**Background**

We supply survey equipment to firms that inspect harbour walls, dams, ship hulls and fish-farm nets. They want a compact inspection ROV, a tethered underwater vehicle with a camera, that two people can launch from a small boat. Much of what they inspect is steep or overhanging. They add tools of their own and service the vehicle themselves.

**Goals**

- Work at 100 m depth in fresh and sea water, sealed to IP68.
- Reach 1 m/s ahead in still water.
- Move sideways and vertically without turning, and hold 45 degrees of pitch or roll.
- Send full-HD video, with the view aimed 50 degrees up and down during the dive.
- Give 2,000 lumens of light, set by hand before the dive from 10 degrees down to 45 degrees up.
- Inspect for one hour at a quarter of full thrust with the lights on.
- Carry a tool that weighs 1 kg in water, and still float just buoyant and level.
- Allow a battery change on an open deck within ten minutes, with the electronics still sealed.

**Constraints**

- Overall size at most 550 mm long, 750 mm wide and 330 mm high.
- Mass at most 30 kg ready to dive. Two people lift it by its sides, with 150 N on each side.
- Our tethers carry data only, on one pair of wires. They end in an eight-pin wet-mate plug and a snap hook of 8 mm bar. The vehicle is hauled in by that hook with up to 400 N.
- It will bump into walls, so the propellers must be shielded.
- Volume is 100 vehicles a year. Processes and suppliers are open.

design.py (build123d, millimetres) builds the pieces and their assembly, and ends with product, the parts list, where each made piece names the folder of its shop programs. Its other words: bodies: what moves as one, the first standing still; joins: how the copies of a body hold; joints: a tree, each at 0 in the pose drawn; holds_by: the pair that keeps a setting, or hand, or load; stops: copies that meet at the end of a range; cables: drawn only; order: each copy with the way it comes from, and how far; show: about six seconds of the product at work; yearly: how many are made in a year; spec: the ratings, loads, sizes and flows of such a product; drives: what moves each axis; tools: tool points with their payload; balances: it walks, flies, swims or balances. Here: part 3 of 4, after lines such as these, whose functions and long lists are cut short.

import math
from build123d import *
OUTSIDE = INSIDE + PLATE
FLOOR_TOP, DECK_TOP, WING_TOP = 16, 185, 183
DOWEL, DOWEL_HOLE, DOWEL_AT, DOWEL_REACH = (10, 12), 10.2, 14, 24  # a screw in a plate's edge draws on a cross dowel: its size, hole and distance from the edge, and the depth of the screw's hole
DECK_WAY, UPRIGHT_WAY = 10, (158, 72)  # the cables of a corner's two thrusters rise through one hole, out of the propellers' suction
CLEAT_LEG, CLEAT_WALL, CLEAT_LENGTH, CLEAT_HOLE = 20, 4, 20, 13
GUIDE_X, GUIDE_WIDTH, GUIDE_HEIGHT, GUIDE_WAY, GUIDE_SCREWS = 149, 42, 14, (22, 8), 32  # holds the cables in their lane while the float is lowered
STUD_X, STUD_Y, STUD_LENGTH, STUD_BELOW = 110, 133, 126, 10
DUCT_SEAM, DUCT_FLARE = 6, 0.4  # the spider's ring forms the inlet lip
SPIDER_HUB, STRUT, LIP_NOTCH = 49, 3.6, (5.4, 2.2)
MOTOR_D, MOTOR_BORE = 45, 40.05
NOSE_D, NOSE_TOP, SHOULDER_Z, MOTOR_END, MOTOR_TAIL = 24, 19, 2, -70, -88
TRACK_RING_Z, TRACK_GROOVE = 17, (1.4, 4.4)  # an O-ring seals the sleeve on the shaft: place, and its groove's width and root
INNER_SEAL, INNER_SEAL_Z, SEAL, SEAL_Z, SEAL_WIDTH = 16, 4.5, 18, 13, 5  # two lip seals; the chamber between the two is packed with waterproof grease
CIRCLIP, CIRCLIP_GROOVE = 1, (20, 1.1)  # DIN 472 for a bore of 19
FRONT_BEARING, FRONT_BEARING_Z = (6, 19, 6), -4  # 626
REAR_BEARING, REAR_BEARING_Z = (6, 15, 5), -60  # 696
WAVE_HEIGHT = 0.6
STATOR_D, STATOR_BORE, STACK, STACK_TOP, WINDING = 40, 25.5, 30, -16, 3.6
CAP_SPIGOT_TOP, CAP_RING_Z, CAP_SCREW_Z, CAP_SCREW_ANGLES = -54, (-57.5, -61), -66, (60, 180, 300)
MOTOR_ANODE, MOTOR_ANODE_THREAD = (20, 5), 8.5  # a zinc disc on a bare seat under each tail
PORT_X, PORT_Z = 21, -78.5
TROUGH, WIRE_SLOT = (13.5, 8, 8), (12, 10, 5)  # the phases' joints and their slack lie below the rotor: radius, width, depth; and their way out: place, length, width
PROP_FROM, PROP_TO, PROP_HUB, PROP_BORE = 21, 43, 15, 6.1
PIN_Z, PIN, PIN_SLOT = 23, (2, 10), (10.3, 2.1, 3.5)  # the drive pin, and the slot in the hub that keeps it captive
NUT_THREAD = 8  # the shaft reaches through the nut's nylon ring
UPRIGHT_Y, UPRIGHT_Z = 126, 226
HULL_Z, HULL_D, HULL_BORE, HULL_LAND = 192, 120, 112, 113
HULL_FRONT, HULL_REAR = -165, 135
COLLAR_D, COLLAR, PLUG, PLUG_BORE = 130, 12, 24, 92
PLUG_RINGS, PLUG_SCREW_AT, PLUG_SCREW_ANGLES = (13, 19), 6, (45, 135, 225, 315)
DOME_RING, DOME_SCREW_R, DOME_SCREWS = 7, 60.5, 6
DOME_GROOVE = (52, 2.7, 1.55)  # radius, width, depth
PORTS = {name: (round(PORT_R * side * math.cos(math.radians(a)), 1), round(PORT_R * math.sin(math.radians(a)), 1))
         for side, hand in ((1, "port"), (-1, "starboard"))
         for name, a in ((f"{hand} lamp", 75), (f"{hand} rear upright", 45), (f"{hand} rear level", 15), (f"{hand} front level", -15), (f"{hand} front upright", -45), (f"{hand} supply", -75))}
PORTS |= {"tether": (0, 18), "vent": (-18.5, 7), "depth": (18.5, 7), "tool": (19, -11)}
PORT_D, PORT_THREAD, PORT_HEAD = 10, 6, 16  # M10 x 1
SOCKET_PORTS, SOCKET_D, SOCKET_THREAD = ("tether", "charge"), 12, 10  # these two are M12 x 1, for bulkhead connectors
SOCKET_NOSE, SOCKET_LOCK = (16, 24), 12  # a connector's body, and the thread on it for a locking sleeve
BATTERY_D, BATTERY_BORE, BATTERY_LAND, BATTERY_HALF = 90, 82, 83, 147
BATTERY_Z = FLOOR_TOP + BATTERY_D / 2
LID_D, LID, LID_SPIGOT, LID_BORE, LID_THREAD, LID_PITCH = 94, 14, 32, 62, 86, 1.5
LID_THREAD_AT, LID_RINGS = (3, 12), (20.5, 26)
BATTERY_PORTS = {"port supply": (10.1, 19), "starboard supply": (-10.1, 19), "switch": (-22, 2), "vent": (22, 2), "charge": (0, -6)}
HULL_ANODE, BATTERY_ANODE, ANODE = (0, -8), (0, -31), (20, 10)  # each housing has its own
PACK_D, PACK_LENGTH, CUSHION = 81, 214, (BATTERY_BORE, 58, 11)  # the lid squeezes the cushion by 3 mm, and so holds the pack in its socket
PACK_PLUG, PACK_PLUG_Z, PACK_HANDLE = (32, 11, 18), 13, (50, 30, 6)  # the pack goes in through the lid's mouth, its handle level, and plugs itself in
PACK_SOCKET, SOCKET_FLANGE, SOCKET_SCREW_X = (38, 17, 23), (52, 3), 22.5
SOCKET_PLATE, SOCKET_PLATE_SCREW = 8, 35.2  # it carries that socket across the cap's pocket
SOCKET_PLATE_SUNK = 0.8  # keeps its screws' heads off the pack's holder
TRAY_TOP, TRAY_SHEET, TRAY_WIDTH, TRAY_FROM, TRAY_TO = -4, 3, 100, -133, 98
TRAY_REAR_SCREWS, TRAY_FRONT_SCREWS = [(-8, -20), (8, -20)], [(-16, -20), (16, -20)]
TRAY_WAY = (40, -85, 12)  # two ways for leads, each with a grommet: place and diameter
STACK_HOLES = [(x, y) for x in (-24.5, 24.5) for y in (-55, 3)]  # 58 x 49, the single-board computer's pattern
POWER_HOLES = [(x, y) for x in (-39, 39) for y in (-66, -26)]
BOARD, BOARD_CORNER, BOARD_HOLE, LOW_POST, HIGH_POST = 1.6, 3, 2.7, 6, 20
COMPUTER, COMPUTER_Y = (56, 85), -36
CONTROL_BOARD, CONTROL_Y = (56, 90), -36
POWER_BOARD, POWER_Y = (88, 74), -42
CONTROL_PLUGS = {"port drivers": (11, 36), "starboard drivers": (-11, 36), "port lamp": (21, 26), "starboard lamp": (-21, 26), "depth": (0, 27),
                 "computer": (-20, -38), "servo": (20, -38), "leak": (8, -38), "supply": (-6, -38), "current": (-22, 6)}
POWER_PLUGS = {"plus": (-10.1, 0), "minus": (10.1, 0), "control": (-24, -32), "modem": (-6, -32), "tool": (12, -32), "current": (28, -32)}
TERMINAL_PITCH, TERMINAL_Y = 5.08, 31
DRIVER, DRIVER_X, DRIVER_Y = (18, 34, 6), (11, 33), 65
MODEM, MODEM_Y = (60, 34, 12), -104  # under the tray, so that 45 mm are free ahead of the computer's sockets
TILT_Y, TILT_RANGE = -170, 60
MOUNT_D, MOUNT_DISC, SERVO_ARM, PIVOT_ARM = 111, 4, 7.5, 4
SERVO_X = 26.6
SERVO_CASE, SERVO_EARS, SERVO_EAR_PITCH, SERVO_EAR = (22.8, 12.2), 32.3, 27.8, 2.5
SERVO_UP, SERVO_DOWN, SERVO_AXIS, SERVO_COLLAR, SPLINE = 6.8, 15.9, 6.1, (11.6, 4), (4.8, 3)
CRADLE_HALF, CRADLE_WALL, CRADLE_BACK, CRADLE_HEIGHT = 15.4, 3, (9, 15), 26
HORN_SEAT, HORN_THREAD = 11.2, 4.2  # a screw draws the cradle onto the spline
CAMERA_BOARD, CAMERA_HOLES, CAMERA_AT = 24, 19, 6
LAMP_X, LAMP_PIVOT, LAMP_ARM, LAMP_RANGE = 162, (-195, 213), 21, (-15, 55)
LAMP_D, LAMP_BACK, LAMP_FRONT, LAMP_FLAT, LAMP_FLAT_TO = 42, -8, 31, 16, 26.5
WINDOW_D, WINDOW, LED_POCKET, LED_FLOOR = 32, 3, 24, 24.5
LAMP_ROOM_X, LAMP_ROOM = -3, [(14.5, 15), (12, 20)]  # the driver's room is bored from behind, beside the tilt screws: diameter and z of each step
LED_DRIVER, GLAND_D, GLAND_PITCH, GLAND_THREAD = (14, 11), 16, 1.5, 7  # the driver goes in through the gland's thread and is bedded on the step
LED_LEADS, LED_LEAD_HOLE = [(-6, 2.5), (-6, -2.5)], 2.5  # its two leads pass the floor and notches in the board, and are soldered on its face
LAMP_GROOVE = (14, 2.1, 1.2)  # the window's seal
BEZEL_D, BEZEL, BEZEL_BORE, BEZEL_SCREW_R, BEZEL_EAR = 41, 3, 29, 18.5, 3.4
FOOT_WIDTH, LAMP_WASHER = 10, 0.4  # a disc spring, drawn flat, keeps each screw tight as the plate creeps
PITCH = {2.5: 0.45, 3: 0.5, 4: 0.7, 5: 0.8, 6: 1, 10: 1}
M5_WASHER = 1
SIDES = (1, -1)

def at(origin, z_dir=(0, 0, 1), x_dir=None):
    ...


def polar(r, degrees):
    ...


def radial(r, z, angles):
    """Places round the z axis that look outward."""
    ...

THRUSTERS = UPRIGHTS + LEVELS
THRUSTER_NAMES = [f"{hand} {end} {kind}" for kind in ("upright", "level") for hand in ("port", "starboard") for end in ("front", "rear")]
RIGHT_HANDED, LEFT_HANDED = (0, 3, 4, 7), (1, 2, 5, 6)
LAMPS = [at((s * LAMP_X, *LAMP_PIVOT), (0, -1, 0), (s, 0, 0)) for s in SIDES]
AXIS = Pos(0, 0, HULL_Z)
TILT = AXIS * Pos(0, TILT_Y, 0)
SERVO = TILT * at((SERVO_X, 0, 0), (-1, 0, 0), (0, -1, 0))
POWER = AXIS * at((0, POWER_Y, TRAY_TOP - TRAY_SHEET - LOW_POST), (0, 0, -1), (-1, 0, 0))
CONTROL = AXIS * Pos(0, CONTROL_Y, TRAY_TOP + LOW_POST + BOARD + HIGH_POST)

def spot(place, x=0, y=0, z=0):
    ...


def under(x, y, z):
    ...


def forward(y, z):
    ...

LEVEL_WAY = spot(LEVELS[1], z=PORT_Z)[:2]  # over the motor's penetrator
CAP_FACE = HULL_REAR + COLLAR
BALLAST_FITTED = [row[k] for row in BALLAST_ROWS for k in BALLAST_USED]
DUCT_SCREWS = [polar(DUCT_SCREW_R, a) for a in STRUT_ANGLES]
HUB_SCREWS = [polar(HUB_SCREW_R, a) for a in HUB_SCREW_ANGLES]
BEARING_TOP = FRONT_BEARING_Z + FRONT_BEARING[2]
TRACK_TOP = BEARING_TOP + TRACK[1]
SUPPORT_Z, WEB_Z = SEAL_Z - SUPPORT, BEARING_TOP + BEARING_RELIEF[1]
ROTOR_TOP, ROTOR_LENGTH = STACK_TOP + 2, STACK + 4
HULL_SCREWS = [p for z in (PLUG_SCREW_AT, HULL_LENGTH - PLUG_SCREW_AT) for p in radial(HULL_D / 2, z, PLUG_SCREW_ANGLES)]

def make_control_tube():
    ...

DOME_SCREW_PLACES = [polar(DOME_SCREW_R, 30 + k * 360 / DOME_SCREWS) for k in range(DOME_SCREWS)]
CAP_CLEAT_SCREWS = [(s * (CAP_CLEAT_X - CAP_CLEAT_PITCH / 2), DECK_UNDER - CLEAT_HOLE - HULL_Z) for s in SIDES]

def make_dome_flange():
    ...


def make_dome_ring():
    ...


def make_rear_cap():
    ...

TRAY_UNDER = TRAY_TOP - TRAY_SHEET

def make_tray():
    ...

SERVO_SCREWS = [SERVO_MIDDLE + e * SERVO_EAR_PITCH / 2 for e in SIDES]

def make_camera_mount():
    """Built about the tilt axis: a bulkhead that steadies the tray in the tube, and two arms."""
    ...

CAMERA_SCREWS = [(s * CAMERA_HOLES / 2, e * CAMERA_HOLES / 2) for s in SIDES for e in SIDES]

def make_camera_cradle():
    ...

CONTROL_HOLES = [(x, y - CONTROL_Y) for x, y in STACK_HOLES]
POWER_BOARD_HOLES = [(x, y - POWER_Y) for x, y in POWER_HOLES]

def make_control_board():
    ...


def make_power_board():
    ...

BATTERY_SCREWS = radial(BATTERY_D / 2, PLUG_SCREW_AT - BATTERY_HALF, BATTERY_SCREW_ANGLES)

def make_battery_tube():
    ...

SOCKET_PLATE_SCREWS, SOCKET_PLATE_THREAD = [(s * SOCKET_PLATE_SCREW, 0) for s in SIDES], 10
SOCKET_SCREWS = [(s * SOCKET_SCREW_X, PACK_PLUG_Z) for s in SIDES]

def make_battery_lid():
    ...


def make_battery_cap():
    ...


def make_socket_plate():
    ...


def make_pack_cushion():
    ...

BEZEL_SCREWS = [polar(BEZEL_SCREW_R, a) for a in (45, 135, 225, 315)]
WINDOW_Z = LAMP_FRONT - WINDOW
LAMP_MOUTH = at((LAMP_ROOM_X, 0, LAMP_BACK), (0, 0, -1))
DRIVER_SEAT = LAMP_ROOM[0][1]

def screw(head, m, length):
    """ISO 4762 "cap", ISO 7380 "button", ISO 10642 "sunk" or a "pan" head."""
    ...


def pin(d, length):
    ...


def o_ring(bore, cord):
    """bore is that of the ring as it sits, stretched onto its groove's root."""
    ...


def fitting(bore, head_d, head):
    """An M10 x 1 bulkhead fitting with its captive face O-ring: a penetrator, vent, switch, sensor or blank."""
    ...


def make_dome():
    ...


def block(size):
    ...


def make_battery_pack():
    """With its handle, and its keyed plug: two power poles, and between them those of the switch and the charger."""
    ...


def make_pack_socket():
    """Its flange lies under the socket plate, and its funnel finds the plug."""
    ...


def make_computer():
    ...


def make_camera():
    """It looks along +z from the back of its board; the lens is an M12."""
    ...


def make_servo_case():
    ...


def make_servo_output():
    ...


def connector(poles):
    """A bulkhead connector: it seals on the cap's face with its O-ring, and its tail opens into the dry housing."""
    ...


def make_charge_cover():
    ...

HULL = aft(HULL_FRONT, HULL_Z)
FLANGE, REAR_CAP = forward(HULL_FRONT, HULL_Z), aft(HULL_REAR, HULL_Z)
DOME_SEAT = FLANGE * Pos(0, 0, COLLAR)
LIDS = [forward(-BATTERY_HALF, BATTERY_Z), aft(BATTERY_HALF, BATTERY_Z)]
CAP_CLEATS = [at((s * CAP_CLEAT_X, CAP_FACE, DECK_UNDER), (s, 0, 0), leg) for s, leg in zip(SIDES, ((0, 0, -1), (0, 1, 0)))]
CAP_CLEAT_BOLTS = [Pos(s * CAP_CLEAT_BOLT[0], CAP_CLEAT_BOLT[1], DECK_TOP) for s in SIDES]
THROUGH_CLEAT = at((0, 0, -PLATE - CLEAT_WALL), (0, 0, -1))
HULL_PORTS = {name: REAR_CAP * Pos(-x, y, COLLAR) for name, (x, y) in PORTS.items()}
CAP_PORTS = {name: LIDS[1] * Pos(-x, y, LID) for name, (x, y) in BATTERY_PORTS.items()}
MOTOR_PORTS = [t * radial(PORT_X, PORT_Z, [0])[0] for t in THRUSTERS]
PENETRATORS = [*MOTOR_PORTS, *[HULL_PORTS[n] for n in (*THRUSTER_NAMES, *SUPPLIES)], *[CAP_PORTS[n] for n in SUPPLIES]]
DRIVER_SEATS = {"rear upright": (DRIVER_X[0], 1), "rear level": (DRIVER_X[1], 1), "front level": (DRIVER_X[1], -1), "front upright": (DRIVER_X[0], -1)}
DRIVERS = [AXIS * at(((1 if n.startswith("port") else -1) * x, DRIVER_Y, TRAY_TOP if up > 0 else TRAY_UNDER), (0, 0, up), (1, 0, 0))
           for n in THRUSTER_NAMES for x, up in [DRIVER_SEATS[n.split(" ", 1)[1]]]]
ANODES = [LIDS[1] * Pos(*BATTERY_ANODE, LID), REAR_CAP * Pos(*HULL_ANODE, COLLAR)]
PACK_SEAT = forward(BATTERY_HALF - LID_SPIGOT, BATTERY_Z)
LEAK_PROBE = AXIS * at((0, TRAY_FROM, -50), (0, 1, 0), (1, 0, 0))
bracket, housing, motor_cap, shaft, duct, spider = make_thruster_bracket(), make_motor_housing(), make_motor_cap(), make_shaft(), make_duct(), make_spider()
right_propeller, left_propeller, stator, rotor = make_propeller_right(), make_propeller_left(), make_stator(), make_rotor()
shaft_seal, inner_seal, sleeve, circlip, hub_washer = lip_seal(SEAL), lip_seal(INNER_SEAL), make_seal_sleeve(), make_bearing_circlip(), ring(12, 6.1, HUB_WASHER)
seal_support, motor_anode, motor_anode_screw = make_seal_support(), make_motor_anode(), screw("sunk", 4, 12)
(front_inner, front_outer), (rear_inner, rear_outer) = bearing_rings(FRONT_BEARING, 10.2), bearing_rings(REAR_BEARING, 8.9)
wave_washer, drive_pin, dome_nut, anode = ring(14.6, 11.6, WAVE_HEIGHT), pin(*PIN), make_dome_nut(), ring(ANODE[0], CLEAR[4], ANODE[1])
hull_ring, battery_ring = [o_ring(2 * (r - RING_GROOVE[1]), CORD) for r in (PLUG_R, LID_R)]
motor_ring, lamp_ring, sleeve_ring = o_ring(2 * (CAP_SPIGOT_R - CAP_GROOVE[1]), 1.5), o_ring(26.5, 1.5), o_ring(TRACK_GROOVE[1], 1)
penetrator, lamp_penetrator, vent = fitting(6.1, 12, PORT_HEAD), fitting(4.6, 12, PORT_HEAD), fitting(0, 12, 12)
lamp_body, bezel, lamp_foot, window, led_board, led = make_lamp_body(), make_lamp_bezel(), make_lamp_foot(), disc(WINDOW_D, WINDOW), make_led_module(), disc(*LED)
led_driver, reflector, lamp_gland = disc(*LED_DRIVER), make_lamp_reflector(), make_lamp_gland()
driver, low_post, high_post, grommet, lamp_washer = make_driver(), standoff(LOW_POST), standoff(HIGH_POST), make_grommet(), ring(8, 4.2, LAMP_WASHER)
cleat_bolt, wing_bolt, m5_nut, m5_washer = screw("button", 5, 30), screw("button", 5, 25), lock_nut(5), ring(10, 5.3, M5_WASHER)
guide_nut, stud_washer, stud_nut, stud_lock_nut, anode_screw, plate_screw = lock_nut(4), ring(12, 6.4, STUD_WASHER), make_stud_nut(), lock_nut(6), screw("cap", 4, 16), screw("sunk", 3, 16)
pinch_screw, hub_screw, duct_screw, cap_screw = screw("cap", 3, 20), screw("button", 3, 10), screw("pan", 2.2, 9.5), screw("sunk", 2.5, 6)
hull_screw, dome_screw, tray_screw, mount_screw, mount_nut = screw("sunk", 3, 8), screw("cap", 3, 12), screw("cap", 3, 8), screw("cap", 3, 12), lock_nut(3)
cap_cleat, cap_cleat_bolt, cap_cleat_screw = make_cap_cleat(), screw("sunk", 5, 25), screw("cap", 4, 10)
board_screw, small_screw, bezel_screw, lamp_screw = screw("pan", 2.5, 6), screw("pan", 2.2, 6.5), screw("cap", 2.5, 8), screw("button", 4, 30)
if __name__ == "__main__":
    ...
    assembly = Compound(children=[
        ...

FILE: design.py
        *[t * housing for t in THRUSTERS],  # Motor housing
        *[t * motor_cap for t in THRUSTERS],  # Motor cap
        *[t * Pos(0, 0, z) * motor_ring for t in THRUSTERS for z in CAP_RING_Z],  # Motor O-ring

        *[t * place * cap_screw for t in THRUSTERS for place in radial(MOTOR_D / 2 - 0.2, CAP_SCREW_Z, CAP_SCREW_ANGLES)],  # Motor cap screw
        *[t * under(0, 0, MOTOR_TAIL) * motor_anode for t in THRUSTERS],  # Motor anode
        *[t * under(0, 0, MOTOR_TAIL - MOTOR_ANODE[1] + 0.1) * motor_anode_screw for t in THRUSTERS],  # Motor anode screw
        *[t * Pos(0, 0, STACK_TOP) * stator for t in THRUSTERS],  # Stator
        *[t * Pos(0, 0, ROTOR_TOP) * rotor for t in THRUSTERS],  # Rotor
        *[t * shaft for t in THRUSTERS],  # Shaft
        *[t * Pos(0, 0, FRONT_BEARING_Z) * front_inner for t in THRUSTERS],  # Front bearing inner ring
        *[t * Pos(0, 0, FRONT_BEARING_Z) * front_outer for t in THRUSTERS],  # Front bearing outer ring
        *[t * Pos(0, 0, REAR_BEARING_Z) * rear_inner for t in THRUSTERS],  # Rear bearing inner ring
        *[t * Pos(0, 0, REAR_BEARING_Z) * rear_outer for t in THRUSTERS],  # Rear bearing outer ring
        *[t * Pos(0, 0, REAR_BEARING_Z - WAVE_HEIGHT) * wave_washer for t in THRUSTERS],  # Wave washer
        *[t * Pos(0, 0, FRONT_BEARING_Z - CIRCLIP) * circlip for t in THRUSTERS],  # Bearing circlip
        *[t * Pos(0, 0, BEARING_TOP) * sleeve for t in THRUSTERS],  # Seal sleeve
        *[t * Pos(0, 0, TRACK_RING_Z) * sleeve_ring for t in THRUSTERS],  # Sleeve O-ring
        *[t * Pos(0, 0, INNER_SEAL_Z) * inner_seal for t in THRUSTERS],  # Inner shaft seal
        *[t * Pos(0, 0, SUPPORT_Z) * seal_support for t in THRUSTERS],  # Seal support
        *[t * Pos(0, 0, SEAL_Z) * shaft_seal for t in THRUSTERS],  # Shaft seal
        *[t * Pos(0, 0, TRACK_TOP) * hub_washer for t in THRUSTERS],  # Hub washer
        *[t * at((-PIN[1] / 2, 0, PIN_Z), (1, 0, 0)) * drive_pin for t in THRUSTERS],  # Drive pin
        *[THRUSTERS[k] * right_propeller for k in RIGHT_HANDED],  # Propeller right
        *[THRUSTERS[k] * left_propeller for k in LEFT_HANDED],  # Propeller left
        *[t * Pos(0, 0, PROP_TO) * m5_washer for t in THRUSTERS],  # Propeller washer
        *[t * Pos(0, 0, PROP_TO + M5_WASHER) * dome_nut for t in THRUSTERS],  # Propeller nut
        *[t * spider for t in THRUSTERS],  # Spider
        *[t * Pos(*p, DUCT_SEAM) * hub_screw for t in THRUSTERS for p in HUB_SCREWS],  # Spider screw
        *[t * duct for t in THRUSTERS],  # Duct
        *[t * at((*p, LIP_NOTCH[1]), (0, 0, -1)) * duct_screw for t in THRUSTERS for p in DUCT_SCREWS],  # Duct screw
        *[place * penetrator for place in PENETRATORS],  # Penetrator

        HULL * make_control_tube(),  # Control tube-1
        *[HULL * place * Pos(0, 0, -0.2) * hull_screw for place in HULL_SCREWS],  # Tube screw
        FLANGE * make_dome_flange(),  # Dome flange-1
        *[end * Pos(0, 0, -z) * hull_ring for end in (FLANGE, REAR_CAP) for z in PLUG_RINGS],  # Tube O-ring
        DOME_SEAT * Pos(0, 0, -DOME_GROOVE[2] / 2) * o_ring(2 * DOME_GROOVE[0] - 2, 2),  # Dome O-ring-1
        DOME_SEAT * make_dome(),  # Dome-1
        DOME_SEAT * make_dome_ring(),  # Dome ring-1
        *[DOME_SEAT * Pos(*p, DOME_RING) * dome_screw for p in DOME_SCREW_PLACES],  # Dome screw
        REAR_CAP * make_rear_cap(),  # Rear cap-1
        *[place * cap_cleat for place in CAP_CLEATS],  # Cap cleat
        *[place * Pos(0, 0, -0.1) * cap_cleat_bolt for place in CAP_CLEAT_BOLTS],  # Cap cleat bolt
        *[place * THROUGH_CLEAT * m5_nut for place in CAP_CLEAT_BOLTS],  # Cap cleat nut
        *[REAR_CAP * Pos(-x, y, COLLAR + CLEAT_WALL) * cap_cleat_screw for x, y in CAP_CLEAT_SCREWS],  # Cap cleat screw
        *[place * vent for place in (HULL_PORTS["vent"], CAP_PORTS["vent"])],  # Vent plug
        HULL_PORTS["depth"] * fitting(0, 10, 10),  # Depth sensor-1
        HULL_PORTS["tool"] * fitting(0, 12, 9),  # Blank plug-1
        HULL_PORTS["tether"] * connector(8),  # Tether socket-1
        AXIS * Pos(0, 0, TRAY_UNDER) * make_tray(),  # Tray-1
        *[AXIS * at((x, HULL_REAR - TRAY_SHEET, z), (0, -1, 0)) * tray_screw for x, z in TRAY_REAR_SCREWS],  # Tray screw
        *[AXIS * Pos(s * TRAY_WAY[0], TRAY_WAY[1], TRAY_TOP) * grommet for s in SIDES],  # Grommet
        *[place * driver for place in DRIVERS],  # Motor driver
        *[AXIS * Pos(*p, TRAY_TOP) * low_post for p in STACK_HOLES],  # Low standoff
        *[AXIS * at((*p, TRAY_UNDER), (0, 0, -1)) * low_post for p in POWER_HOLES],  # Low standoff
        AXIS * Pos(0, COMPUTER_Y, TRAY_TOP + LOW_POST) * make_computer(),  # Video computer-1
        *[AXIS * Pos(*p, TRAY_TOP + LOW_POST + BOARD) * high_post for p in STACK_HOLES],  # High standoff
        CONTROL * make_control_board(),  # Control board-1
        POWER * make_power_board(),  # Power board-1
        *[place * Pos(*p, BOARD) * board_screw for place, holes in ((CONTROL, CONTROL_HOLES), (POWER, POWER_BOARD_HOLES)) for p in holes],  # Board screw
        AXIS * at((0, MODEM_Y, TRAY_UNDER), (0, 0, -1), (1, 0, 0)) * block(MODEM),  # Tether modem-1
        TILT * make_camera_mount(),  # Camera mount-1
        *[AXIS * at((x, TRAY_FROM - MOUNT_DISC, z), (0, -1, 0)) * mount_screw for x, z in TRAY_FRONT_SCREWS],  # Mount screw
        *[AXIS * at((x, TRAY_FROM + TRAY_SHEET, z), (0, 1, 0)) * mount_nut for x, z in TRAY_FRONT_SCREWS],  # Mount nut
        LEAK_PROBE * block((14, 6, 4)),  # Leak probe-1
        SERVO * make_servo_case(),  # Servo case-1
        SERVO * Pos(0, 0, SERVO_UP + SERVO_COLLAR[1] - 2) * make_servo_output(),  # Servo output-1
        *[TILT * at((SERVO_X, y, 0), (1, 0, 0)) * duct_screw for y in SERVO_SCREWS],  # Servo screw
        TILT * make_camera_cradle(),  # Camera cradle-1
        TILT * at((HORN_SEAT, 0, 0), (-1, 0, 0)) * screw("pan", 2.5, 5),  # Horn screw-1
        TILT * at((CRADLE_WALL - CRADLE_HALF, 0, 0), (-1, 0, 0)) * pin(3, 8),  # Pivot pin-1
        TILT * forward(CAMERA_AT, 0) * make_camera(),  # Camera-1
        *[TILT * forward(CAMERA_AT, 0) * Pos(*p, BOARD) * small_screw for p in CAMERA_SCREWS],  # Camera screw

        forward(0, BATTERY_Z) * make_battery_tube(),  # Battery tube-1
        LIDS[0] * make_battery_lid(),  # Battery lid-1
        LIDS[1] * make_battery_cap(),  # Battery cap-1
        *[forward(0, BATTERY_Z) * place * Pos(0, 0, -0.2) * hull_screw for place in BATTERY_SCREWS],  # Battery cap screw
        *[lid * Pos(0, 0, -z) * battery_ring for lid in LIDS for z in LID_RINGS],  # Battery O-ring
        forward(PACK_LENGTH / 2, BATTERY_Z) * make_battery_pack(),  # Battery pack-1
        forward(-PACK_LENGTH / 2, BATTERY_Z) * make_pack_cushion(),  # Pack cushion-1
        PACK_SEAT * make_socket_plate(),  # Socket plate-1
        *[PACK_SEAT * Pos(*p, SOCKET_PLATE - SOCKET_PLATE_SUNK) * plate_screw for p in SOCKET_PLATE_SCREWS],  # Socket plate screw
        PACK_SEAT * Pos(0, PACK_PLUG_Z) * make_pack_socket(),  # Pack socket-1
        *[PACK_SEAT * under(*p, -SOCKET_FLANGE[1]) * duct_screw for p in SOCKET_SCREWS],  # Pack socket screw
        CAP_PORTS["switch"] * fitting(0, 14, 20),  # Power switch-1
        CAP_PORTS["charge"] * connector(4),  # Charge socket-1
        CAP_PORTS["charge"] * Pos(0, 0, SOCKET_NOSE[1] - SOCKET_LOCK) * make_charge_cover(),  # Charge cover-1
        *[place * anode for place in ANODES],  # Anode
        *[place * Pos(0, 0, ANODE[1]) * anode_screw for place in ANODES],  # Anode screw

        *[lamp * lamp_body for lamp in LAMPS],  # Lamp body
        *[lamp * Pos(0, 0, LED_FLOOR) * led_board for lamp in LAMPS],  # LED module
        *[lamp * Pos(0, 0, LED_FLOOR + BOARD) * led for lamp in LAMPS],  # LED
        *[lamp * under(LAMP_ROOM_X, 0, DRIVER_SEAT) * led_driver for lamp in LAMPS],  # LED driver
        *[lamp * Pos(0, 0, LED_FLOOR) * reflector for lamp in LAMPS],  # Lamp reflector
        *[lamp * Pos(0, 0, WINDOW_Z - LAMP_GROOVE[2] / 2) * lamp_ring for lamp in LAMPS],  # Lamp O-ring
        *[lamp * Pos(0, 0, WINDOW_Z) * window for lamp in LAMPS],  # Lamp window
        *[lamp * Pos(0, 0, LAMP_FRONT) * bezel for lamp in LAMPS],  # Lamp bezel
        *[lamp * Pos(*p, LAMP_FRONT + BEZEL) * bezel_screw for lamp in LAMPS for p in BEZEL_SCREWS],  # Bezel screw
        *[lamp * at((LAMP_FLAT, 0, LAMP_ARM / 2), (1, 0, 0), (0, 0, 1)) * lamp_foot for lamp in LAMPS],  # Lamp foot
        *[lamp * at((OUTSIDE - LAMP_X, 0, z), (1, 0, 0)) * lamp_washer for lamp in LAMPS for z in (0, LAMP_ARM)],  # Lamp washer
        *[lamp * at((OUTSIDE - LAMP_X + LAMP_WASHER, 0, z), (1, 0, 0)) * lamp_screw for lamp in LAMPS for z in (0, LAMP_ARM)],  # Lamp screw
        *[lamp * LAMP_MOUTH * lamp_gland for lamp in LAMPS],  # Lamp gland
        *[place * lamp_penetrator for place in (HULL_PORTS["port lamp"], HULL_PORTS["starboard lamp"])],  # Lamp penetrator
    ])


# ================================================================ cables
def lead(d, finish, points, bodies=("frame", "frame")):
    """A cable along straight runs, with each corner bent to four diameters where the runs leave room."""
    points = [Vector(p) for p in points]
    ways = [(b - a).normalized() for a, b in zip(points, points[1:])]
    runs = [(b - a).length for a, b in zip(points, points[1:])]
    halves = [0, *[math.tan(math.radians(u.get_angle(v)) / 2) for u, v in zip(ways, ways[1:])], 0]
    through = [(points[0], ways[0])]
    for k, corner in enumerate(points[1:-1], 1):
        r = min(4 * d, 0.99 * runs[k - 1] / (halves[k - 1] + halves[k]), 0.99 * runs[k] / (halves[k] + halves[k + 1]))
        u, v, cut = ways[k - 1], ways[k], r * halves[k]
        if (corner - u * cut - through[-1][0]).length > d / 2:
            through.append((corner - u * cut, u))
        through.append((corner + v * cut, v))
    if (points[-1] - through[-1][0]).length < d / 2:
        through.pop()
    through.append((points[-1], ways[-1]))
    return {"d": d, "finish": finish, "through": [[bodies[k > 0], [round(c, 2) for c in p], [round(c, 4) for c in w]] for k, (p, w) in enumerate(through)]}


def pair(d, points, apart, bodies=("frame", "frame")):
    """A red and a black core, side by side in x."""
    return [lead(d, f"{colour} plastic", [(x + s * apart / 2, y, z) for x, y, z in points], bodies) for colour, s in (("red", -1), ("black", 1))]


def inboard(points):
    return [(x, y, HULL_Z + z) for x, y, z in points]


def handed(s, points):
    return [(s * x, y, z) for x, y, z in points]


PORT_INSIDE = CAP_FACE - PORT_THREAD
SOCKET_BACK = PACK_LENGTH / 2 + PACK_SOCKET[2]
LANE_Z, FAN_Y = DECK_TOP + GUIDE_WAY[1] / 2, 187  # the cables' height in the guide, and where they cross to the rear cap
SUPPLY_LOOP_Y = 218  # it leaves the slack to draw the battery cap, when its O-rings are renewed


def risen(e, top):
    """An upright thruster's cable, through the side plate's window and up through the deck."""
    x, y = UPRIGHT_WAY
    return [(227, e * UPRIGHT_Y, UPRIGHT_Z + PORT_Z), (207, e * UPRIGHT_Y, 139), (180, e * UPRIGHT_Y, 139), (180, e * 90, 139), (x, e * y, 145), (x, e * y, top)]


RUNS = {  # on the port side, from each motor or lamp to where it turns in to the rear cap
    "front upright": [*risen(-1, 201), (152, -43, 201), (GUIDE_X, -16, LANE_Z), (GUIDE_X, 16, LANE_Z), (140, 60, LANE_Z), (140, FAN_Y, LANE_Z), (60, FAN_Y, LANE_Z)],
    "rear upright": [*risen(1, 214), (UPRIGHT_WAY[0], FAN_Y, 214), (60, FAN_Y, 214)],
    "front level": [(LEVEL_WAY[0], -LEVEL_WAY[1], 211), (165, -52, 211), (GUIDE_X + 7, -18, LANE_Z), (GUIDE_X + 7, 16, LANE_Z), (147, 60, LANE_Z), (147, 110, LANE_Z), (147, 145, 197), (147, FAN_Y, 197), (60, FAN_Y, 197)],
    "rear level": [(*LEVEL_WAY, 205), (LEVEL_WAY[0], FAN_Y, 205), (64, FAN_Y, 205)],
    "lamp": [(LAMP_X + LAMP_ROOM_X, -134, 205), (136, -100, 196), (GUIDE_X - 7, -24, LANE_Z), (GUIDE_X - 7, 16, LANE_Z), (133, 60, LANE_Z), (133, FAN_Y - 9, LANE_Z), (92, FAN_Y - 9, 194), (52, FAN_Y - 9, 230)],
}
PLUG_TOP = TRAY_TOP + LOW_POST + HIGH_POST + 2 * BOARD
POWER_FACE = TRAY_UNDER - LOW_POST - BOARD
TERMINAL_X = {"rear upright": 1, "front upright": 3, "rear level": 5, "front level": 7}  # in pitches from the middle


def to_rear_cap(name, start):
    hand, run = name.split(" ", 1)
    points = handed(1 if hand == "port" else -1, RUNS[run])
    x, z = PORTS[name]
    return [start, *points, (x, points[-1][1], HULL_Z + z), (x, PORT_INSIDE, HULL_Z + z)]


def into_plug(name, over=17, shift=0):
    x, y = CONTROL_PLUGS[name]
    return [(x + shift, CONTROL_Y + y, PLUG_TOP + over), (x + shift, CONTROL_Y + y, PLUG_TOP)]


def from_power_board(name, drop):
    x, y = POWER_PLUGS[name]
    return [(-x, POWER_Y + y, POWER_FACE), (-x, POWER_Y + y, POWER_FACE - drop)]


def thruster_cables(k):
    name = THRUSTER_NAMES[k]
    hand, run = name.split(" ", 1)
    s, (px, pz) = 1 if hand == "port" else -1, PORTS[name]
    x, up = DRIVER_SEATS[run]
    z, front, rear = (TRAY_TOP if up > 0 else TRAY_UNDER) + up * 2.5, DRIVER_Y - DRIVER[1] / 2, DRIVER_Y + DRIVER[1] / 2
    terminal, pole = TERMINAL_X[run] * TERMINAL_PITCH, list(DRIVER_SEATS).index(run)
    plug = into_plug(f"{hand} drivers", 15, s * (4 * pole - 6))
    down = WIRE_SLOT[0] - 1.4
    phases = [(15, STACK_TOP - STACK - WINDING), (down, CAP_SPIGOT_TOP - TROUGH[2] + 1), (down, PORT_Z), (PORT_X - 4, PORT_Z)]
    supply = handed(s, [(x, front, z), (x, 39, z), (terminal, 14, POWER_FACE - 4), (terminal, POWER_Y + TERMINAL_Y, POWER_FACE - 4)])
    return [
        *[lead(2, f"{colour} plastic", [spot(THRUSTERS[k], r, y, height) for r, height in phases]) for colour, y in (("red", -2), ("yellow", 0), ("blue", 2))],
        lead(6, "black rubber", to_rear_cap(name, spot(MOTOR_PORTS[k], z=-PORT_THREAD))),
        lead(3, "blue plastic", inboard([(px, PORT_INSIDE, pz), (px, 124, pz), (s * x, 92, z), (s * x, rear, z)])),
        *pair(2.4, inboard(supply), TERMINAL_PITCH),
        lead(1.3, "white plastic", inboard([*handed(s, [(x + 5 * up, front, z), (x + 5 * up, 30 + 4 * up, z), (x + 5 * up, 26 + 4 * up, 12)]), (plug[0][0], 16, plug[0][2]), *plug])),
    ]


def side_cables(s, hand):
    lamp, (px, pz), (sx, sz) = LAMPS[s < 0], PORTS[f"{hand} lamp"], PORTS[f"{hand} supply"]
    bx, bz = BATTERY_PORTS[f"{hand} supply"]
    socket = [(bx, SOCKET_BACK + y, BATTERY_Z + z) for y, z in ((0, PACK_PLUG_Z), (5, PACK_PLUG_Z), (18, bz))]
    colour, board = ("red plastic", from_power_board("plus", 0)) if s > 0 else ("black plastic", from_power_board("minus", 0))
    plug, cap_inside = into_plug(f"{hand} lamp", 14), BATTERY_HALF + LID - PORT_THREAD
    gland, in_lamp = spot(lamp * LAMP_MOUTH), (f"{hand} lamp",) * 2
    return [
        *[lead(1.1, f"{core} plastic", [spot(lamp, *p, DRIVER_SEAT), spot(lamp, *p, LED_FLOOR + BOARD)], in_lamp) for core, p in zip(("red", "black"), LED_LEADS)],
        *pair(1.5, [spot(lamp, LAMP_ROOM_X, z=DRIVER_SEAT - LED_DRIVER[1]), gland], 2, in_lamp),
        lead(4.5, "black rubber", to_rear_cap(f"{hand} lamp", gland), (f"{hand} lamp", "frame")),
        lead(2, "yellow plastic", inboard([(px, PORT_INSIDE, pz), (px, 100, pz), (plug[0][0], 40, plug[0][2]), *plug])),
        lead(5, colour, [*socket, (bx, cap_inside, BATTERY_Z + bz)]),
        lead(6, "black rubber", [(bx, cap_inside, BATTERY_Z + bz), (bx, SUPPLY_LOOP_Y, BATTERY_Z + bz), (sx, SUPPLY_LOOP_Y, HULL_Z + sz), (sx, PORT_INSIDE, HULL_Z + sz)]),
        lead(5, colour, inboard([(sx, PORT_INSIDE, sz), (sx, board[0][1], sz), board[0]])),
    ]


def from_pack_socket(name, x, thread):
    """A pair from the small poles of the pack's socket to a fitting in the battery cap."""
    (px, pz), z = BATTERY_PORTS[name], BATTERY_Z + PACK_PLUG_Z - 4
    return pair(1.5, [(x, SOCKET_BACK, z), (x, SOCKET_BACK + 5, z), (px, SOCKET_BACK + 13, BATTERY_Z + pz), spot(CAP_PORTS[name], z=-thread)], 2)


def inner_cables():
    (wx, wy, _), socket_y, socket_z = TRAY_WAY, COMPUTER_Y - COMPUTER[1] / 2, TRAY_TOP + LOW_POST + BOARD + 7
    (tx, tz), (dx, dz), modem = PORTS["tether"], PORTS["depth"], TRAY_UNDER - MODEM[2]
    servo = [(38, TILT_Y + SERVO_CASE[0] - SERVO_AXIS, 0), (38, -145, 0), (38, -120, 14), (20, -96, PLUG_TOP + 14), *into_plug("servo", 14)]
    current = into_plug("current", 12)
    return [
        *from_pack_socket("switch", -2.5, PORT_THREAD), *from_pack_socket("charge", 2.5, SOCKET_THREAD),
        lead(2, "blue plastic", inboard([(tx, CAP_FACE - SOCKET_THREAD, tz), (tx, 100, tz), (42, 44, 18), (wx + 1.5, wy - 1.5, 14), (wx + 1.5, wy - 1.5, -27), (24, -96, -27), (24, -96, modem)])),
        lead(2.5, "grey plastic", inboard([(-20, MODEM_Y, modem), (-20, MODEM_Y, -30), (-wx - 1.5, wy - 1.5, -30), (-wx - 1.5, wy - 1.5, socket_z), (-38, -124, socket_z), (-18, -124, socket_z), (-18, socket_y, socket_z)])),
        lead(2, "black plastic", inboard([(0, TILT_Y + CAMERA_AT, 0), (0, -150, 0), (0, -143, 26), (0, -128, 26), (0, -118, socket_z), (0, socket_y, socket_z)]), ("camera", "frame")),
        *[lead(1.1, f"{colour} plastic", inboard([(x + dx, y, z) for x, y, z in servo])) for colour, dx in (("orange", -2), ("red", 0), ("brown", 2))],
        lead(2, "green plastic", inboard([(dx, PORT_INSIDE, dz), (dx, 116, dz), (0, 40, PLUG_TOP + 20), *into_plug("depth", 20)])),
        lead(2, "grey plastic", inboard([*into_plug("computer", 13)[::-1], (-36, -72, PLUG_TOP + 11), (-38, -56, 14), (-23, -36, 14), (-23, -36, TRAY_TOP + LOW_POST + BOARD)])),
        lead(2, "red plastic", inboard([*from_power_board("control", 17), (wx - 1.5, wy + 1.5, POWER_FACE - 17), (wx - 1.5, wy + 1.5, 30), (14, wy - 6, PLUG_TOP + 22), *into_plug("supply", 22)])),
        lead(2, "red plastic", inboard([*from_power_board("modem", 17), (0, -96, POWER_FACE - 17), (0, -96, modem)])),
        lead(1.6, "white plastic", inboard([*from_power_board("current", 16), (-wx, wy + 2.4, POWER_FACE - 16), (-wx, wy + 2.4, 22), (-42, -50, 22), (-34, current[0][1], current[0][2]), *current])),
        *pair(0.8, inboard([(0, TRAY_FROM + 4, -50), (0, -116, -50), (2 - wx, wy - 1.5, -36), (2 - wx, wy - 1.5, 30), (-6, wy - 8, PLUG_TOP + 13), *into_plug("leak", 13)]), 1),
    ]


# ================================================================ order of assembly
X, Y, Z = Vector(1, 0, 0), Vector(0, 1, 0), Vector(0, 0, 1)


def way(place, x=0, y=0, z=0):
    return Vector(spot(place, x, y, z)) - Vector(spot(place))


def copies(name, *numbers):
    return [f"{name}-{n}" for n in numbers]


def of(name, k, each):
    """The copies of a piece that the k-th thruster, lamp or side has."""
    return copies(name, *range(k * each + 1, (k + 1) * each + 1))


def put(names, toward=None, travel=30, **more):
    step = {"put": [names] if isinstance(names, str) else names, **more}
    return step if toward is None else {**step, "from": [round(c, 5) for c in toward.normalized()], "travel": travel}


def group(name, steps, *how, **more):
    return [{"group": name, "steps": steps}, put(f"@{name}", *how, **more)]


def bearing(end, k):
    return [f"{end} bearing {race} ring-{k + 1}" for race in ("inner", "outer")]


def propeller(k):
    return f"Propeller right-{RIGHT_HANDED.index(k) + 1}" if k in RIGHT_HANDED else f"Propeller left-{LEFT_HANDED.index(k) + 1}"


def thruster_steps(k):
    """The cap has its cable, joined to the phases, before it closes the motor; so the bracket comes over the nose, ahead of the spider."""
    t, n = THRUSTERS[k], k + 1
    out, foot = way(t, z=1), way(t, x=1)
    return [
        put(f"Motor housing-{n}"), put(bearing("Front", k), -out, 80), put(f"Bearing circlip-{n}", in_place="opened"), put(f"Stator-{n}", -out, 75),
        *group(f"rotor {n}", [put(f"Shaft-{n}"), put(f"Rotor-{n}", -out, 60), put(bearing("Rear", k), -out, 10)], -out, 135),
        *group(f"cap {n}", [put(f"Motor cap-{n}"), put(of("Motor O-ring", k, 2), in_place="opened"), put(f"Wave washer-{n}", out, 10), put(f"Penetrator-{n}", foot, 10),
                            put(f"Motor anode-{n}", -out, 10), put(f"Motor anode screw-{n}", -out, 15)], -out, 25),
        *[put(name, way(t, *polar(1, a)), 10) for name, a in zip(of("Motor cap screw", k, 3), CAP_SCREW_ANGLES)],
        put(f"Sleeve O-ring-{n}", in_place="opened"), *[put(f"{name}-{n}", out, 55) for name in ("Seal sleeve", "Inner shaft seal", "Seal support", "Shaft seal", "Hub washer")],
        put(f"Thruster bracket-{n}", out, 125), put(of("Pinch screw", k, 2), way(t, y=-1), 30),
        put(f"Spider-{n}", out, 55), put(of("Spider screw", k, 3), out, 55), put(f"Drive pin-{n}", foot, 20),
        put(propeller(k), out, 32), put(f"Propeller washer-{n}", out, 12), put(f"Propeller nut-{n}", out, 12), put(f"Duct-{n}", out, 55), put(of("Duct screw", k, len(DUCT_SCREWS)), -out, 14),
    ]

def lamp_steps(k):
    """The driver goes in on the end of its cable, its two leads ahead of it; the gland follows along the cable, and the leads are soldered from the front."""
    n = k + 1
    return [put(f"Lamp body-{n}"), put(f"LED driver-{n}", Y, 30), put(f"Lamp gland-{n}", Y, 10),
            *[put(f"{name}-{n}", -Y, 12) for name in ("Lamp reflector", "LED module", "LED", "Lamp O-ring", "Lamp window", "Lamp bezel")], put(of("Bezel screw", k, 4), -Y, 12)]


def side_steps(k):
    """Thrusters and lamp come with their cables on. The free ends go up through the deck's keyholes and are laid aft, and the guide is screwed down over them."""
    n, out = k + 1, X * SIDES[k]
    steps = [put(f"Side plate-{n}"), put(f"Deck-{n}", -out, 20), put(of("Deck dowel", k, 4), Z, 20), put(of("Deck screw", k, 4), out, 40),
             put(of("Wing cleat", k, 4), out, 20), put(of("Cleat bolt", k, 4), out, 35), put(of("Cleat washer", k, 4), -out, 14), put(of("Cleat nut", k, 4), -out, 14),
             put(f"Wing-{n}", out, 30), put(of("Wing bolt", k, 4), Z, 30), put(of("Wing lock nut", k, 4), -Z, 12)]
    for j in (2 * k, 2 * k + 1):
        steps += [*group(f"thruster {j + 1}", thruster_steps(j), path=[list(out * 16), [0, 0, 180]]), put(of("Bracket screw", j, 2), -out, 25)]
    for j in (2 * k, 2 * k + 1):
        steps += [*group(f"thruster {j + 5}", thruster_steps(j + 4), path=[[0, 0, -2], list(out * -140)]), put(of("Hanger screw", j, 2), Z, 25)]
    for j in (2 * k + 1, 2 * k + 2):
        steps += group(f"stud {j}", [put(f"Float stud-{j}"), put(f"Stud nut-{j}", -Z, 35), put(f"Stud washer-{j}", -Z, 30)], Z, 30)
    steps += [put(names, path=[[0, 0, -drop], list(out * -120)]) for names, drop in ((of("Stud washer", k + 2, 2), 11), (of("Stud lock nut", k, 2), 9))]
    steps += [put(f"Cap cleat-{n}", -out, 40), put(f"Cap cleat bolt-{n}", Z, 30), put(f"Cap cleat nut-{n}", path=[[0, 0, -8], list(out * -60)])]
    return [*steps, put(f"Lamp foot-{n}", -out, 15), *group(f"lamp {n}", lamp_steps(k), -out, 30), put(of("Lamp washer", k, 2), out, 10), put(of("Lamp screw", k, 2), out, 35),
            put(f"Cable guide-{n}", Z, 20), put(of("Guide screw", k, 2), Z, 40), put(of("Guide nut", k, 2), -Z, 12)]


BATTERY_STEPS = [  # the two supply cables are joined to the socket before the cap goes in; their other ends stay free
    put("Battery tube-1"),
    *group("battery cap", [put("Battery cap-1"), put(of("Battery O-ring", 1, 2), in_place="opened"), put(copies("Penetrator", 19, 20), Y, 10), put("Power switch-1", Y, 10),
                           put("Charge socket-1", Y, 15), put("Charge cover-1", Y, 15), put("Anode-1", Y, 10), put("Anode screw-1", Y, 20),
                           *group("pack socket", [put("Socket plate-1"), put("Pack socket-1", Y, 15), put(of("Pack socket screw", 0, 2), Y, 20)], -Y, 20),
                           put(of("Socket plate screw", 0, 2), -Y, 20)], Y, 50),
    put("Battery cap screw-1", X, 12), put("Battery cap screw-2", -X, 12), put("Vent plug-2", Y, 10),
]
PACK_STEPS = [put("Battery pack-1", -Y, 370), put("Pack cushion-1", -Y, 140), *group("battery lid", [put("Battery lid-1"), put(of("Battery O-ring", 0, 2), in_place="opened")], -Y, 130)]
CAMERA_STEPS = [
    put("Camera mount-1"), put("Leak probe-1", Y, 10),
    put("Camera cradle-1", -Y, 35), put(["Servo case-1", "Servo output-1"], X, 35), put(of("Servo screw", 0, 2), X, 25),
    put("Horn screw-1", path=[[-8, 0, 0], [0, 0, 25]]), put("Pivot pin-1", -X, 12), put("Camera-1", Z, 30), put(of("Camera screw", 0, 4), -Y, 25),
]
TRAY_STEPS = [
    put("Rear cap-1"), put(of("Tube O-ring", 1, 2), in_place="opened"), put("Depth sensor-1", Y, 10),
    put("Blank plug-1", Y, 10), put("Tether socket-1", Y, 15), put("Anode-2", Y, 10), put("Anode screw-2", Y, 20),
    put("Tray-1", -Y, 30), put(of("Grommet", 0, 2), Z, 10), put(of("Tray screw", 0, 2), path=[[0, -45, 0], [0, 0, -60]]),
    *[put([f"Motor driver-{k + 1}" for k, place in enumerate(DRIVERS) if way(place, z=1).Z * up > 0], Z * up, 10) for up in SIDES],
    *group("camera head", CAMERA_STEPS, -Y, 20), put(of("Mount screw", 0, 2), -Y, 15), put(of("Mount nut", 0, 2), Y, 10), put("Tether modem-1", -Z, 10),
    put(of("Low standoff", 0, 4), Z, 10), put("Video computer-1", Z, 10), put(of("High standoff", 0, 4), Z, 10), put("Control board-1", Z, 10), put(of("Board screw", 0, 4), Z, 10),
    put(of("Low standoff", 1, 4), -Z, 10), put("Power board-1", -Z, 10), put(of("Board screw", 1, 4), -Z, 10),
]
TUBE_SCREW_STEPS = [put(f"Tube screw-{k + 1}", out, 12) if out.Z > 0 or k < len(PLUG_SCREW_ANGLES) else put(f"Tube screw-{k + 1}", path=[list(out * 16), list(Y * 140)])
                    for k, place in enumerate(HULL_SCREWS) for out in [way(HULL * place, z=1)]]  # the two under the rear end come in from astern, between the ducts
TUBE_STEPS = [
    put("Control tube-1"), *group("dome flange", [put("Dome flange-1"), put(of("Tube O-ring", 0, 2), in_place="opened")], -Y, 30), *TUBE_SCREW_STEPS[:len(PLUG_SCREW_ANGLES)],
    put("Dome O-ring-1", -Y, 20), put("Dome-1", -Y, 30), put("Dome ring-1", -Y, 60), put(of("Dome screw", 0, DOME_SCREWS), -Y, 15),
]
HULL_STEPS = [
    *group("electronics", TRAY_STEPS, Z, 130), put(of("Cap cleat screw", 0, 2), Y, 15),
    # the twelve free cable ends come in with their penetrators, and are plugged and lugged on the open tray
    put([*copies("Penetrator", *range(9, 19)), *of("Lamp penetrator", 0, 2)], Y, 10),
    # only then does the tube slide over the tray, from the bow; it comes off the same way, and no cable moves
    *group("control tube", TUBE_STEPS, -Y, 380), *TUBE_SCREW_STEPS[len(PLUG_SCREW_ANGLES):], put("Vent plug-1", Y, 10),
]
ORDER = [
    put("Floor-1"), put(of("Floor dowel", 0, 4), Z, 20), put(of("Ballast", 0, len(BALLAST_FITTED)), Z, 30), put(of("Ballast screw", 0, len(BALLAST_FITTED)), -Z, 30),
    put("Tube key-1", Z, 20), *group("battery housing", BATTERY_STEPS, Z, 70), put(of("Battery clamp", 0, 2), Z, 110), put(of("Battery clamp screw", 0, 4), -Z, 45),
    put(of("Clamp washer", 1, 4), Z, 15), put(of("Battery clamp nut", 0, 4), Z, 15),
    *group("port side", side_steps(0), X, 160), put(of("Floor screw", 0, 2), X, 40),
    *[step for k in (0, 1) for step in group(f"saddle {k + 1}", [put(f"Saddle-{k + 1}"), put(of("Saddle dowel", k, 4), -Y, 20)], -X, 60)], put(of("Saddle screw", 0, 2), Z, 40),
    *group("starboard side", side_steps(1), -X, 160), put(of("Floor screw", 1, 2), -X, 40), put(of("Saddle screw", 1, 2), Z, 40),
    *HULL_STEPS, put(of("Tube clamp", 0, 2), Z, 90), put(of("Clamp washer", 0, 4), Z, 10), put(of("Tube clamp screw", 0, 4), Z, 55),
    put("Tether anchor-1", Y, 50), put(of("Anchor screw", 0, 4), Z, 35), put(of("Anchor nut", 0, 4), -Z, 14),
    put("Float-1", Z, 120), put(of("Float cap", 0, 4), Z, 20), *PACK_STEPS,
]

# ================================================================ product
ALLOY, BLACK, A4, ANODISED = "aluminium 6061-T6", "black plastic", "stainless steel", "#26262a anodised"


def made(material, finish, *names):
    return {name: {"folder": name.lower().replace(" ", "_"), "material": material, "finish": finish} for name in names}


def unit(name, material, finish, grams, thread=None):
    return {"bought": name, "material": material, "finish": finish, "grams": grams, **({"threads": thread} if thread else {})}


def thread(male, d, pitch, a, b):
    return {"male": male, "d": d, "pitch": pitch, "from": [0, 0, a], "to": [0, 0, b]}


PORT_THREADS = [thread(True, PORT_D, 1, 0, -PORT_THREAD)]
SOCKET_THREADS = [thread(True, SOCKET_D, 1, 0, -SOCKET_THREAD)]
MOTOR = "frameless brushless motor 40 x 30, bore 8, 24 V 100 W, 0.38 N m, 2500 rpm"
SERVO_NAME = "camera tilt servo 13 g, metal gears, 5 V, 0.18 N m"
LAMP_NAME = "LED module 12 V 0.7 A 1200 lm on a notched aluminium board of 16 mm"
PIECES = {
    **made("HDPE", BLACK, "Side plate", "Wing", "Deck", "Floor", "Saddle", "Tube clamp", "Battery clamp", "Cable guide", "Socket plate"),
    **made("foam", "#ecd215 paint", "Float"),  # rigid closed-cell buoyancy foam for 100 m, not a soft one
    **made("acetal (POM)", "white plastic", "Float cap"), **made("acetal (POM)", BLACK, "Tube key"), **made("foam", "black rubber", "Pack cushion"),
    **made(ALLOY, ANODISED, "Wing cleat", "Cap cleat", "Control tube", "Dome flange", "Dome ring", "Rear cap", "Battery tube", "Battery lid", "Battery cap", "Lamp foot"),
    "Lamp body": {**made(ALLOY, ANODISED, "Lamp body")["Lamp body"], "inside": "aluminium"},
    **made(ALLOY, "polished aluminium", "Thruster bracket", "Motor housing", "Motor cap", "Seal support", "Lamp bezel"),
    **made("stainless steel 316", A4, "Shaft", "Ballast", "Tether anchor"), **made("aluminium 5052-H32", "aluminium", "Tray"),
    **made("PA6-GF30", BLACK, "Duct", "Spider", "Propeller right", "Propeller left"), **made("PA12", "grey plastic", "Camera mount", "Camera cradle"),
    **made("FR4", "green", "Control board", "Power board"),
    # No machine thread in the frame is cut in plastic. Screws without a lock nut are set with removable threadlocker, which is no join here
    # Screws in wetted aluminium, but for the anodes', are bedded in insulating jointing compound, which seals their bare threads from the sea
    **{name: {"bought": size, "material": "stainless steel 316", "finish": A4} for name, size in {
        "Deck screw": "ISO7380 M5x35", "Floor screw": "ISO7380 M6x35", "Cleat bolt": "ISO7380 M5x30", "Cleat washer": "ISO7089 M5", "Cleat nut": "ISO7040 M5",
        "Wing bolt": "ISO7380 M5x25", "Wing lock nut": "ISO7040 M5", "Saddle screw": "ISO10642 M5x35", "Clamp washer": "ISO7089 M5", "Tube clamp screw": "ISO4762 M5x50",
        "Battery clamp screw": "ISO10642 M5x40", "Battery clamp nut": "ISO7040 M5", "Ballast screw": "ISO10642 M5x20", "Guide screw": "ISO7380 M4x35", "Guide nut": "ISO10511 M4",
        "Anchor screw": "ISO10642 M5x30", "Anchor nut": "ISO7040 M5", "Float stud": f"ROD M6x{STUD_LENGTH}", "Stud washer": "ISO7089 M6", "Stud nut": "ISO4032 M6", "Stud lock nut": "ISO7040 M6",
        "Pinch screw": "ISO4762 M3x20", "Bracket screw": "ISO7380 M5x20", "Hanger screw": "ISO10642 M5x20", "Motor cap screw": "ISO10642 M2.5x6", "Drive pin": "ISO2338 2x10",
        "Propeller washer": "ISO7089 M5", "Spider screw": "ISO7380 M3x10", "Socket plate screw": "ISO10642 M3x16", "Pack socket screw": "TAPPING 2.2x9.5",
        "Duct screw": "TAPPING 2.2x9.5", "Tube screw": "ISO10642 M3x8", "Battery cap screw": "ISO10642 M3x8", "Dome screw": "ISO4762 M3x12", "Tray screw": "ISO4762 M3x8", "Board screw": "ISO7045 M2.5x6",
        "Mount screw": "ISO4762 M3x12", "Mount nut": "ISO10511 M3", "Servo screw": "TAPPING 2.2x9.5", "Camera screw": "TAPPING 2.2x6.5", "Pivot pin": "ISO2338 3x8",
        "Motor anode screw": "ISO10642 M4x12", "Cap cleat bolt": "ISO10642 M5x25", "Cap cleat nut": "ISO7040 M5", "Cap cleat screw": "ISO4762 M4x10",
        "Anode screw": "ISO4762 M4x16", "Bezel screw": "ISO4762 M2.5x8", "Lamp screw": "ISO7380 M4x30", "Horn screw": "ISO7045 M2.5x5"}.items()},
    **{name: {"bought": size, "material": "rubber NBR"} for name, size in {
        "Motor O-ring": "ORING 37x1.5", "Sleeve O-ring": "ORING 4.2x1", "Tube O-ring": "ORING 106x2.5", "Battery O-ring": "ORING 77x2.5", "Dome O-ring": "ORING 102x2", "Lamp O-ring": "ORING 26.5x1.5"}.items()},
    **{f"{name} dowel": unit(f"cross dowel barrel nut M{m}, 10 x 12, slotted, stainless A4", "stainless steel 316", A4, grams,
                             [{"male": False, "d": m, "pitch": PITCH[m], "from": [-DOWEL[0] / 2, 0, 0], "to": [DOWEL[0] / 2, 0, 0]}]) for name, m, grams in (("Deck", 5, 5.8), ("Saddle", 5, 5.8), ("Floor", 6, 5.2))},
    **{f"{end} bearing {race} ring": {"bought": size} for end, size in (("Front", "BEARING 626"), ("Rear", "BEARING 696")) for race in ("inner", "outer")},
    "Stator": unit(MOTOR, "laminated silicon steel, copper", "copper", 150), "Rotor": unit(MOTOR, "steel ring with neodymium magnets", "nickel", 90),
    "Wave washer": unit("wave spring washer for bearing 696, 14.6 x 11.6 x 0.2, 20 N", "spring steel", "steel", 0.1),
    **{name: unit(f"rotary pressure shaft seal 8 x {d} x 5 with PTFE lip, 25 bar, stainless spring", "rubber NBR", "black rubber", grams) for name, d, grams in (("Shaft seal", SEAL, 2.1), ("Inner shaft seal", INNER_SEAL, 1.6))},
    "Seal sleeve": unit("zirconia pump shaft sleeve 6 x 8 x 18, polished, 1200 HV", "ceramic", "white plastic", 2.3),
    "Hub washer": unit("shim ring DIN 988, 6 x 12 x 1, stainless A4", "stainless steel 316", A4, 0.7),
    "Bearing circlip": unit("bore circlip DIN 472 19 x 1, groove 20 x 1.1", "spring steel", "blackened spring steel", 0.8),
    "Penetrator": unit("compression gland penetrator M10 x 1 with O-ring, 30 bar, cable 6 mm", ALLOY, ANODISED, 6, PORT_THREADS),
    "Lamp penetrator": unit("compression gland penetrator M10 x 1 with O-ring, 30 bar, cable 4.5 mm", ALLOY, ANODISED, 6, PORT_THREADS),
    "Lamp gland": unit("compression gland penetrator M16 x 1.5 with O-ring, 30 bar, cable 4.5 mm", ALLOY, ANODISED, 11, [thread(True, GLAND_D, GLAND_PITCH, 0, -GLAND_THREAD)]),
    "Vent plug": unit("vent plug with relief valve, 1 bar outward, M10 x 1 with O-ring", ALLOY, ANODISED, 6, PORT_THREADS),
    "Blank plug": unit("blank penetrator M10 x 1 with O-ring, 30 bar", ALLOY, ANODISED, 5, PORT_THREADS),
    "Depth sensor": unit("depth and temperature sensor 30 bar, 3.3 V, M10 x 1", "stainless steel 316", A4, 12, PORT_THREADS),
    "Power switch": unit("sealed rotary switch M10 x 1, 30 V 1 A", ALLOY, "red paint", 14, PORT_THREADS),
    "Dome": unit("acrylic dome port 102 mm with rim, 100 m", "acrylic", "clear", 75), "Lamp window": unit("toughened glass disc 32 x 3", "glass", "clear", 6),
    "LED module": unit(LAMP_NAME, "aluminium", "white paint", 0.9), "LED": unit(LAMP_NAME, "ceramic", "yellow plastic", 0.15),
    "LED driver": unit("potted step-down LED driver 14 x 11, 18 to 40 V in, 0.7 A 10 W out, with thermal fold-back and four leads", "epoxy", BLACK, 3.5),
    "Lamp reflector": unit("LED reflector ring 24 x 16, white", "PC", "white plastic", 0.7),
    "Motor driver": unit("sensorless brushless speed controller 40 V 30 A, reversing, with adjustable current limit and stall cut-out", "FR4", "blue plastic", 14),
    "Video computer": unit("single-board computer 85 x 56, 5 V 5 W, with heat sink", "FR4", "green", 55),
    "Tether modem": unit("two-wire Ethernet modem 9 to 40 V 2 W, with JST sockets on its face", "FR4", "dark grey plastic", 30),
    "Camera": unit("USB board camera 1080p, 24 x 24, M12 lens of 80 x 50 degrees, 5 V 1 W", "FR4", BLACK, 12), "Leak probe": unit("leak sensor probe, self-adhesive", "FR4", "white plastic", 1),
    "Servo case": unit(SERVO_NAME, "pa6, glass-filled", BLACK, 12.7), "Servo output": unit(SERVO_NAME, "brass", "brass", 0.5, [thread(False, 2.5, PITCH[2.5], SPLINE[1] + 2, SPLINE[1] + 2 - HORN_THREAD)]),
    **{f"{name} standoff": unit(f"male-female hexagon standoff M2.5 x {h} + 4.5", "brass", "brass", round(0.15 * h, 1), [thread(True, 2.5, 0.45, 0, -4.5), thread(False, 2.5, 0.45, h, h - 5)])
       for name, h in (("Low", LOW_POST), ("High", HIGH_POST))},
    "Battery pack": unit("lithium-ion battery pack 6S3P 22.2 V 13.5 Ah, 70 A, 130 A for 2 s, with balancing protection board, thermistor, solid-state cut-off, 80 A slow fuse, handle and blind-mate plug",
                         "cells in a plastic holder", "blue plastic", 1450),
    "Pack socket": unit("blind-mate battery socket with flange, 2 poles of 75 A and 4 of 10 A", "pa6, glass-filled", BLACK, 18),
    "Grommet": unit("push-in rubber grommet for a 12 mm hole, 12 x 8, 3 mm panel", "rubber", "black rubber", 0.75),
    "Lamp washer": unit("disc spring DIN 2093 A, 8 x 4.2 x 0.4, 210 N, stainless", "stainless spring steel 301", A4, 0.11),
    "Anode": unit("zinc anode 20 x 10", "zinc", "zinc", 21), "Motor anode": unit("zinc disc anode 20 x 5, countersunk for M4", "zinc", "zinc", 10),
    "Tether socket": unit("wet-mate bulkhead connector with O-ring, 8 pins, M12 x 1, 30 bar", "stainless steel 316", "black rubber", 40, SOCKET_THREADS),
    "Charge socket": unit("wet-mate bulkhead connector with O-ring, 4 pins of 10 A, M12 x 1, 30 bar", "stainless steel 316", "black rubber", 40,
                          [*SOCKET_THREADS, thread(True, SOCKET_NOSE[0], 1, SOCKET_NOSE[1], SOCKET_NOSE[1] - SOCKET_LOCK)]),
    "Charge cover": unit("sealing dummy plug with locking sleeve M16 x 1, 30 bar", "acetal (POM)", BLACK, 6, [thread(False, SOCKET_NOSE[0], 1, 0, SOCKET_LOCK)]),
    "Propeller nut": unit("self-locking cap nut DIN 986 M5, nylon insert, stainless A4", "stainless steel 316", A4, 2, [thread(False, 5, PITCH[5], 0, NUT_THREAD)]),
}
PIECES["Battery tube"]["threads"] = [thread(False, LID_THREAD, LID_PITCH, BATTERY_HALF, BATTERY_HALF - LID_THREAD_AT[1])]
PIECES["Battery lid"]["threads"] = [thread(True, LID_THREAD, LID_PITCH, *[-z for z in LID_THREAD_AT])]

PROPELLERS = [f"{name} propeller" for name in THRUSTER_NAMES]
LAMP_HANDS = ("port", "starboard")


def thrust(upright, front, rear, seconds, **more):
    """Positive turns blow water out through the guard."""
    turns = [*upright, front[0], rear[0], front[1], rear[1]]
    return {"move": {**{name: 360 * n * (1 if k in LEFT_HANDED else -1) for k, (name, n) in enumerate(zip(PROPELLERS, turns))}, **more}, "seconds": seconds, "steady": True}


product = {
    "name": "Underwater inspection robot",
    "yearly": 100,
    "pieces": PIECES,
    "bodies": {
        "frame": ["Floor-1"],
        **{name: [*[f"{piece}-{k + 1}" for piece in ("Shaft", "Rotor", "Front bearing inner ring", "Rear bearing inner ring", "Seal sleeve", "Sleeve O-ring", "Hub washer", "Drive pin",
                                                     "Propeller washer", "Propeller nut")], propeller(k)] for k, name in enumerate(PROPELLERS)},
        "camera": ["Camera cradle-1", "Camera-1", "Servo output-1", "Horn screw-1", "Pivot pin-1", *of("Camera screw", 0, 4)],
        **{f"{hand} lamp": [*[f"{piece}-{k + 1}" for piece in ("Lamp body", "LED module", "LED", "LED driver", "Lamp reflector", "Lamp O-ring", "Lamp window", "Lamp bezel", "Lamp foot", "Lamp gland")],
                            *of("Bezel screw", k, 4), *of("Lamp washer", k, 2), *of("Lamp screw", k, 2)] for k, hand in enumerate(LAMP_HANDS)},
    },
    "joins": [
        *[[f"{a}-{n}", f"{b}-{n}", how] for n in range(1, 9) for a, b, how in (
            ("Stator", "Motor housing", "glue"), ("Rotor", "Shaft", "glue"), ("Front bearing inner ring", "Shaft", "press"), ("Rear bearing inner ring", "Shaft", "press"),
            ("Thruster bracket", "Motor housing", "clamp"), ("Drive pin", "Shaft", "press"))],  # the pin is only a push fit, m6 in H7; the propeller's hub keeps it in
        *[[f"{seal}-{n}", f"Motor housing-{n}", "press"] for n in range(1, 9) for seal in ("Inner shaft seal", "Shaft seal")],  # their rubber cases are 0.2 over the size drawn
        *[[name, "Tray-1", "glue"] for name in (*of("Motor driver", 0, 8), "Tether modem-1")],  # on heat-conducting, insulating adhesive pads
        *[pair for n in (1, 2) for pair in ([f"LED module-{n}", f"Lamp body-{n}", "glue"], [f"LED driver-{n}", f"Lamp body-{n}", "glue"], [f"LED-{n}", f"LED module-{n}", "solder"])],
        *[[f"{clamp} clamp-{n}", f"{tube} tube-1", "clamp"] for clamp, tube in (("Tube", "Control"), ("Battery", "Battery")) for n in (1, 2)],
        ["Leak probe-1", "Camera mount-1", "glue"], ["Pivot pin-1", "Camera cradle-1", "glue"],
        ["Servo output-1", "Camera cradle-1", "press"],  # the horn screw draws the spline's teeth into the nylon
    ],
    "joints": [
        *[{"name": name, "type": "hinge", "on": "frame", "moves": name, "at": spot(t), "axis": list(way(t, z=1000) / 1000)} for name, t in zip(PROPELLERS, THRUSTERS)],
        {"name": "camera tilt", "type": "hinge", "on": "frame", "moves": "camera", "at": spot(TILT), "axis": [-1, 0, 0], "range": [-TILT_RANGE, TILT_RANGE]},
        *[{"name": f"{hand} lamp tilt", "type": "hinge", "on": "frame", "moves": f"{hand} lamp", "at": spot(LAMPS[k]), "axis": [-1, 0, 0], "range": list(LAMP_RANGE),
           "holds_by": [f"Lamp foot-{k + 1}", f"Side plate-{k + 1}"]} for k, hand in enumerate(LAMP_HANDS)],
    ],
    "stops": [{"joint": f"{hand} lamp tilt", "at": end, "between": [f"Lamp screw-{2 * k + 2}", f"Side plate-{k + 1}"]} for k, hand in enumerate(LAMP_HANDS) for end in LAMP_RANGE],
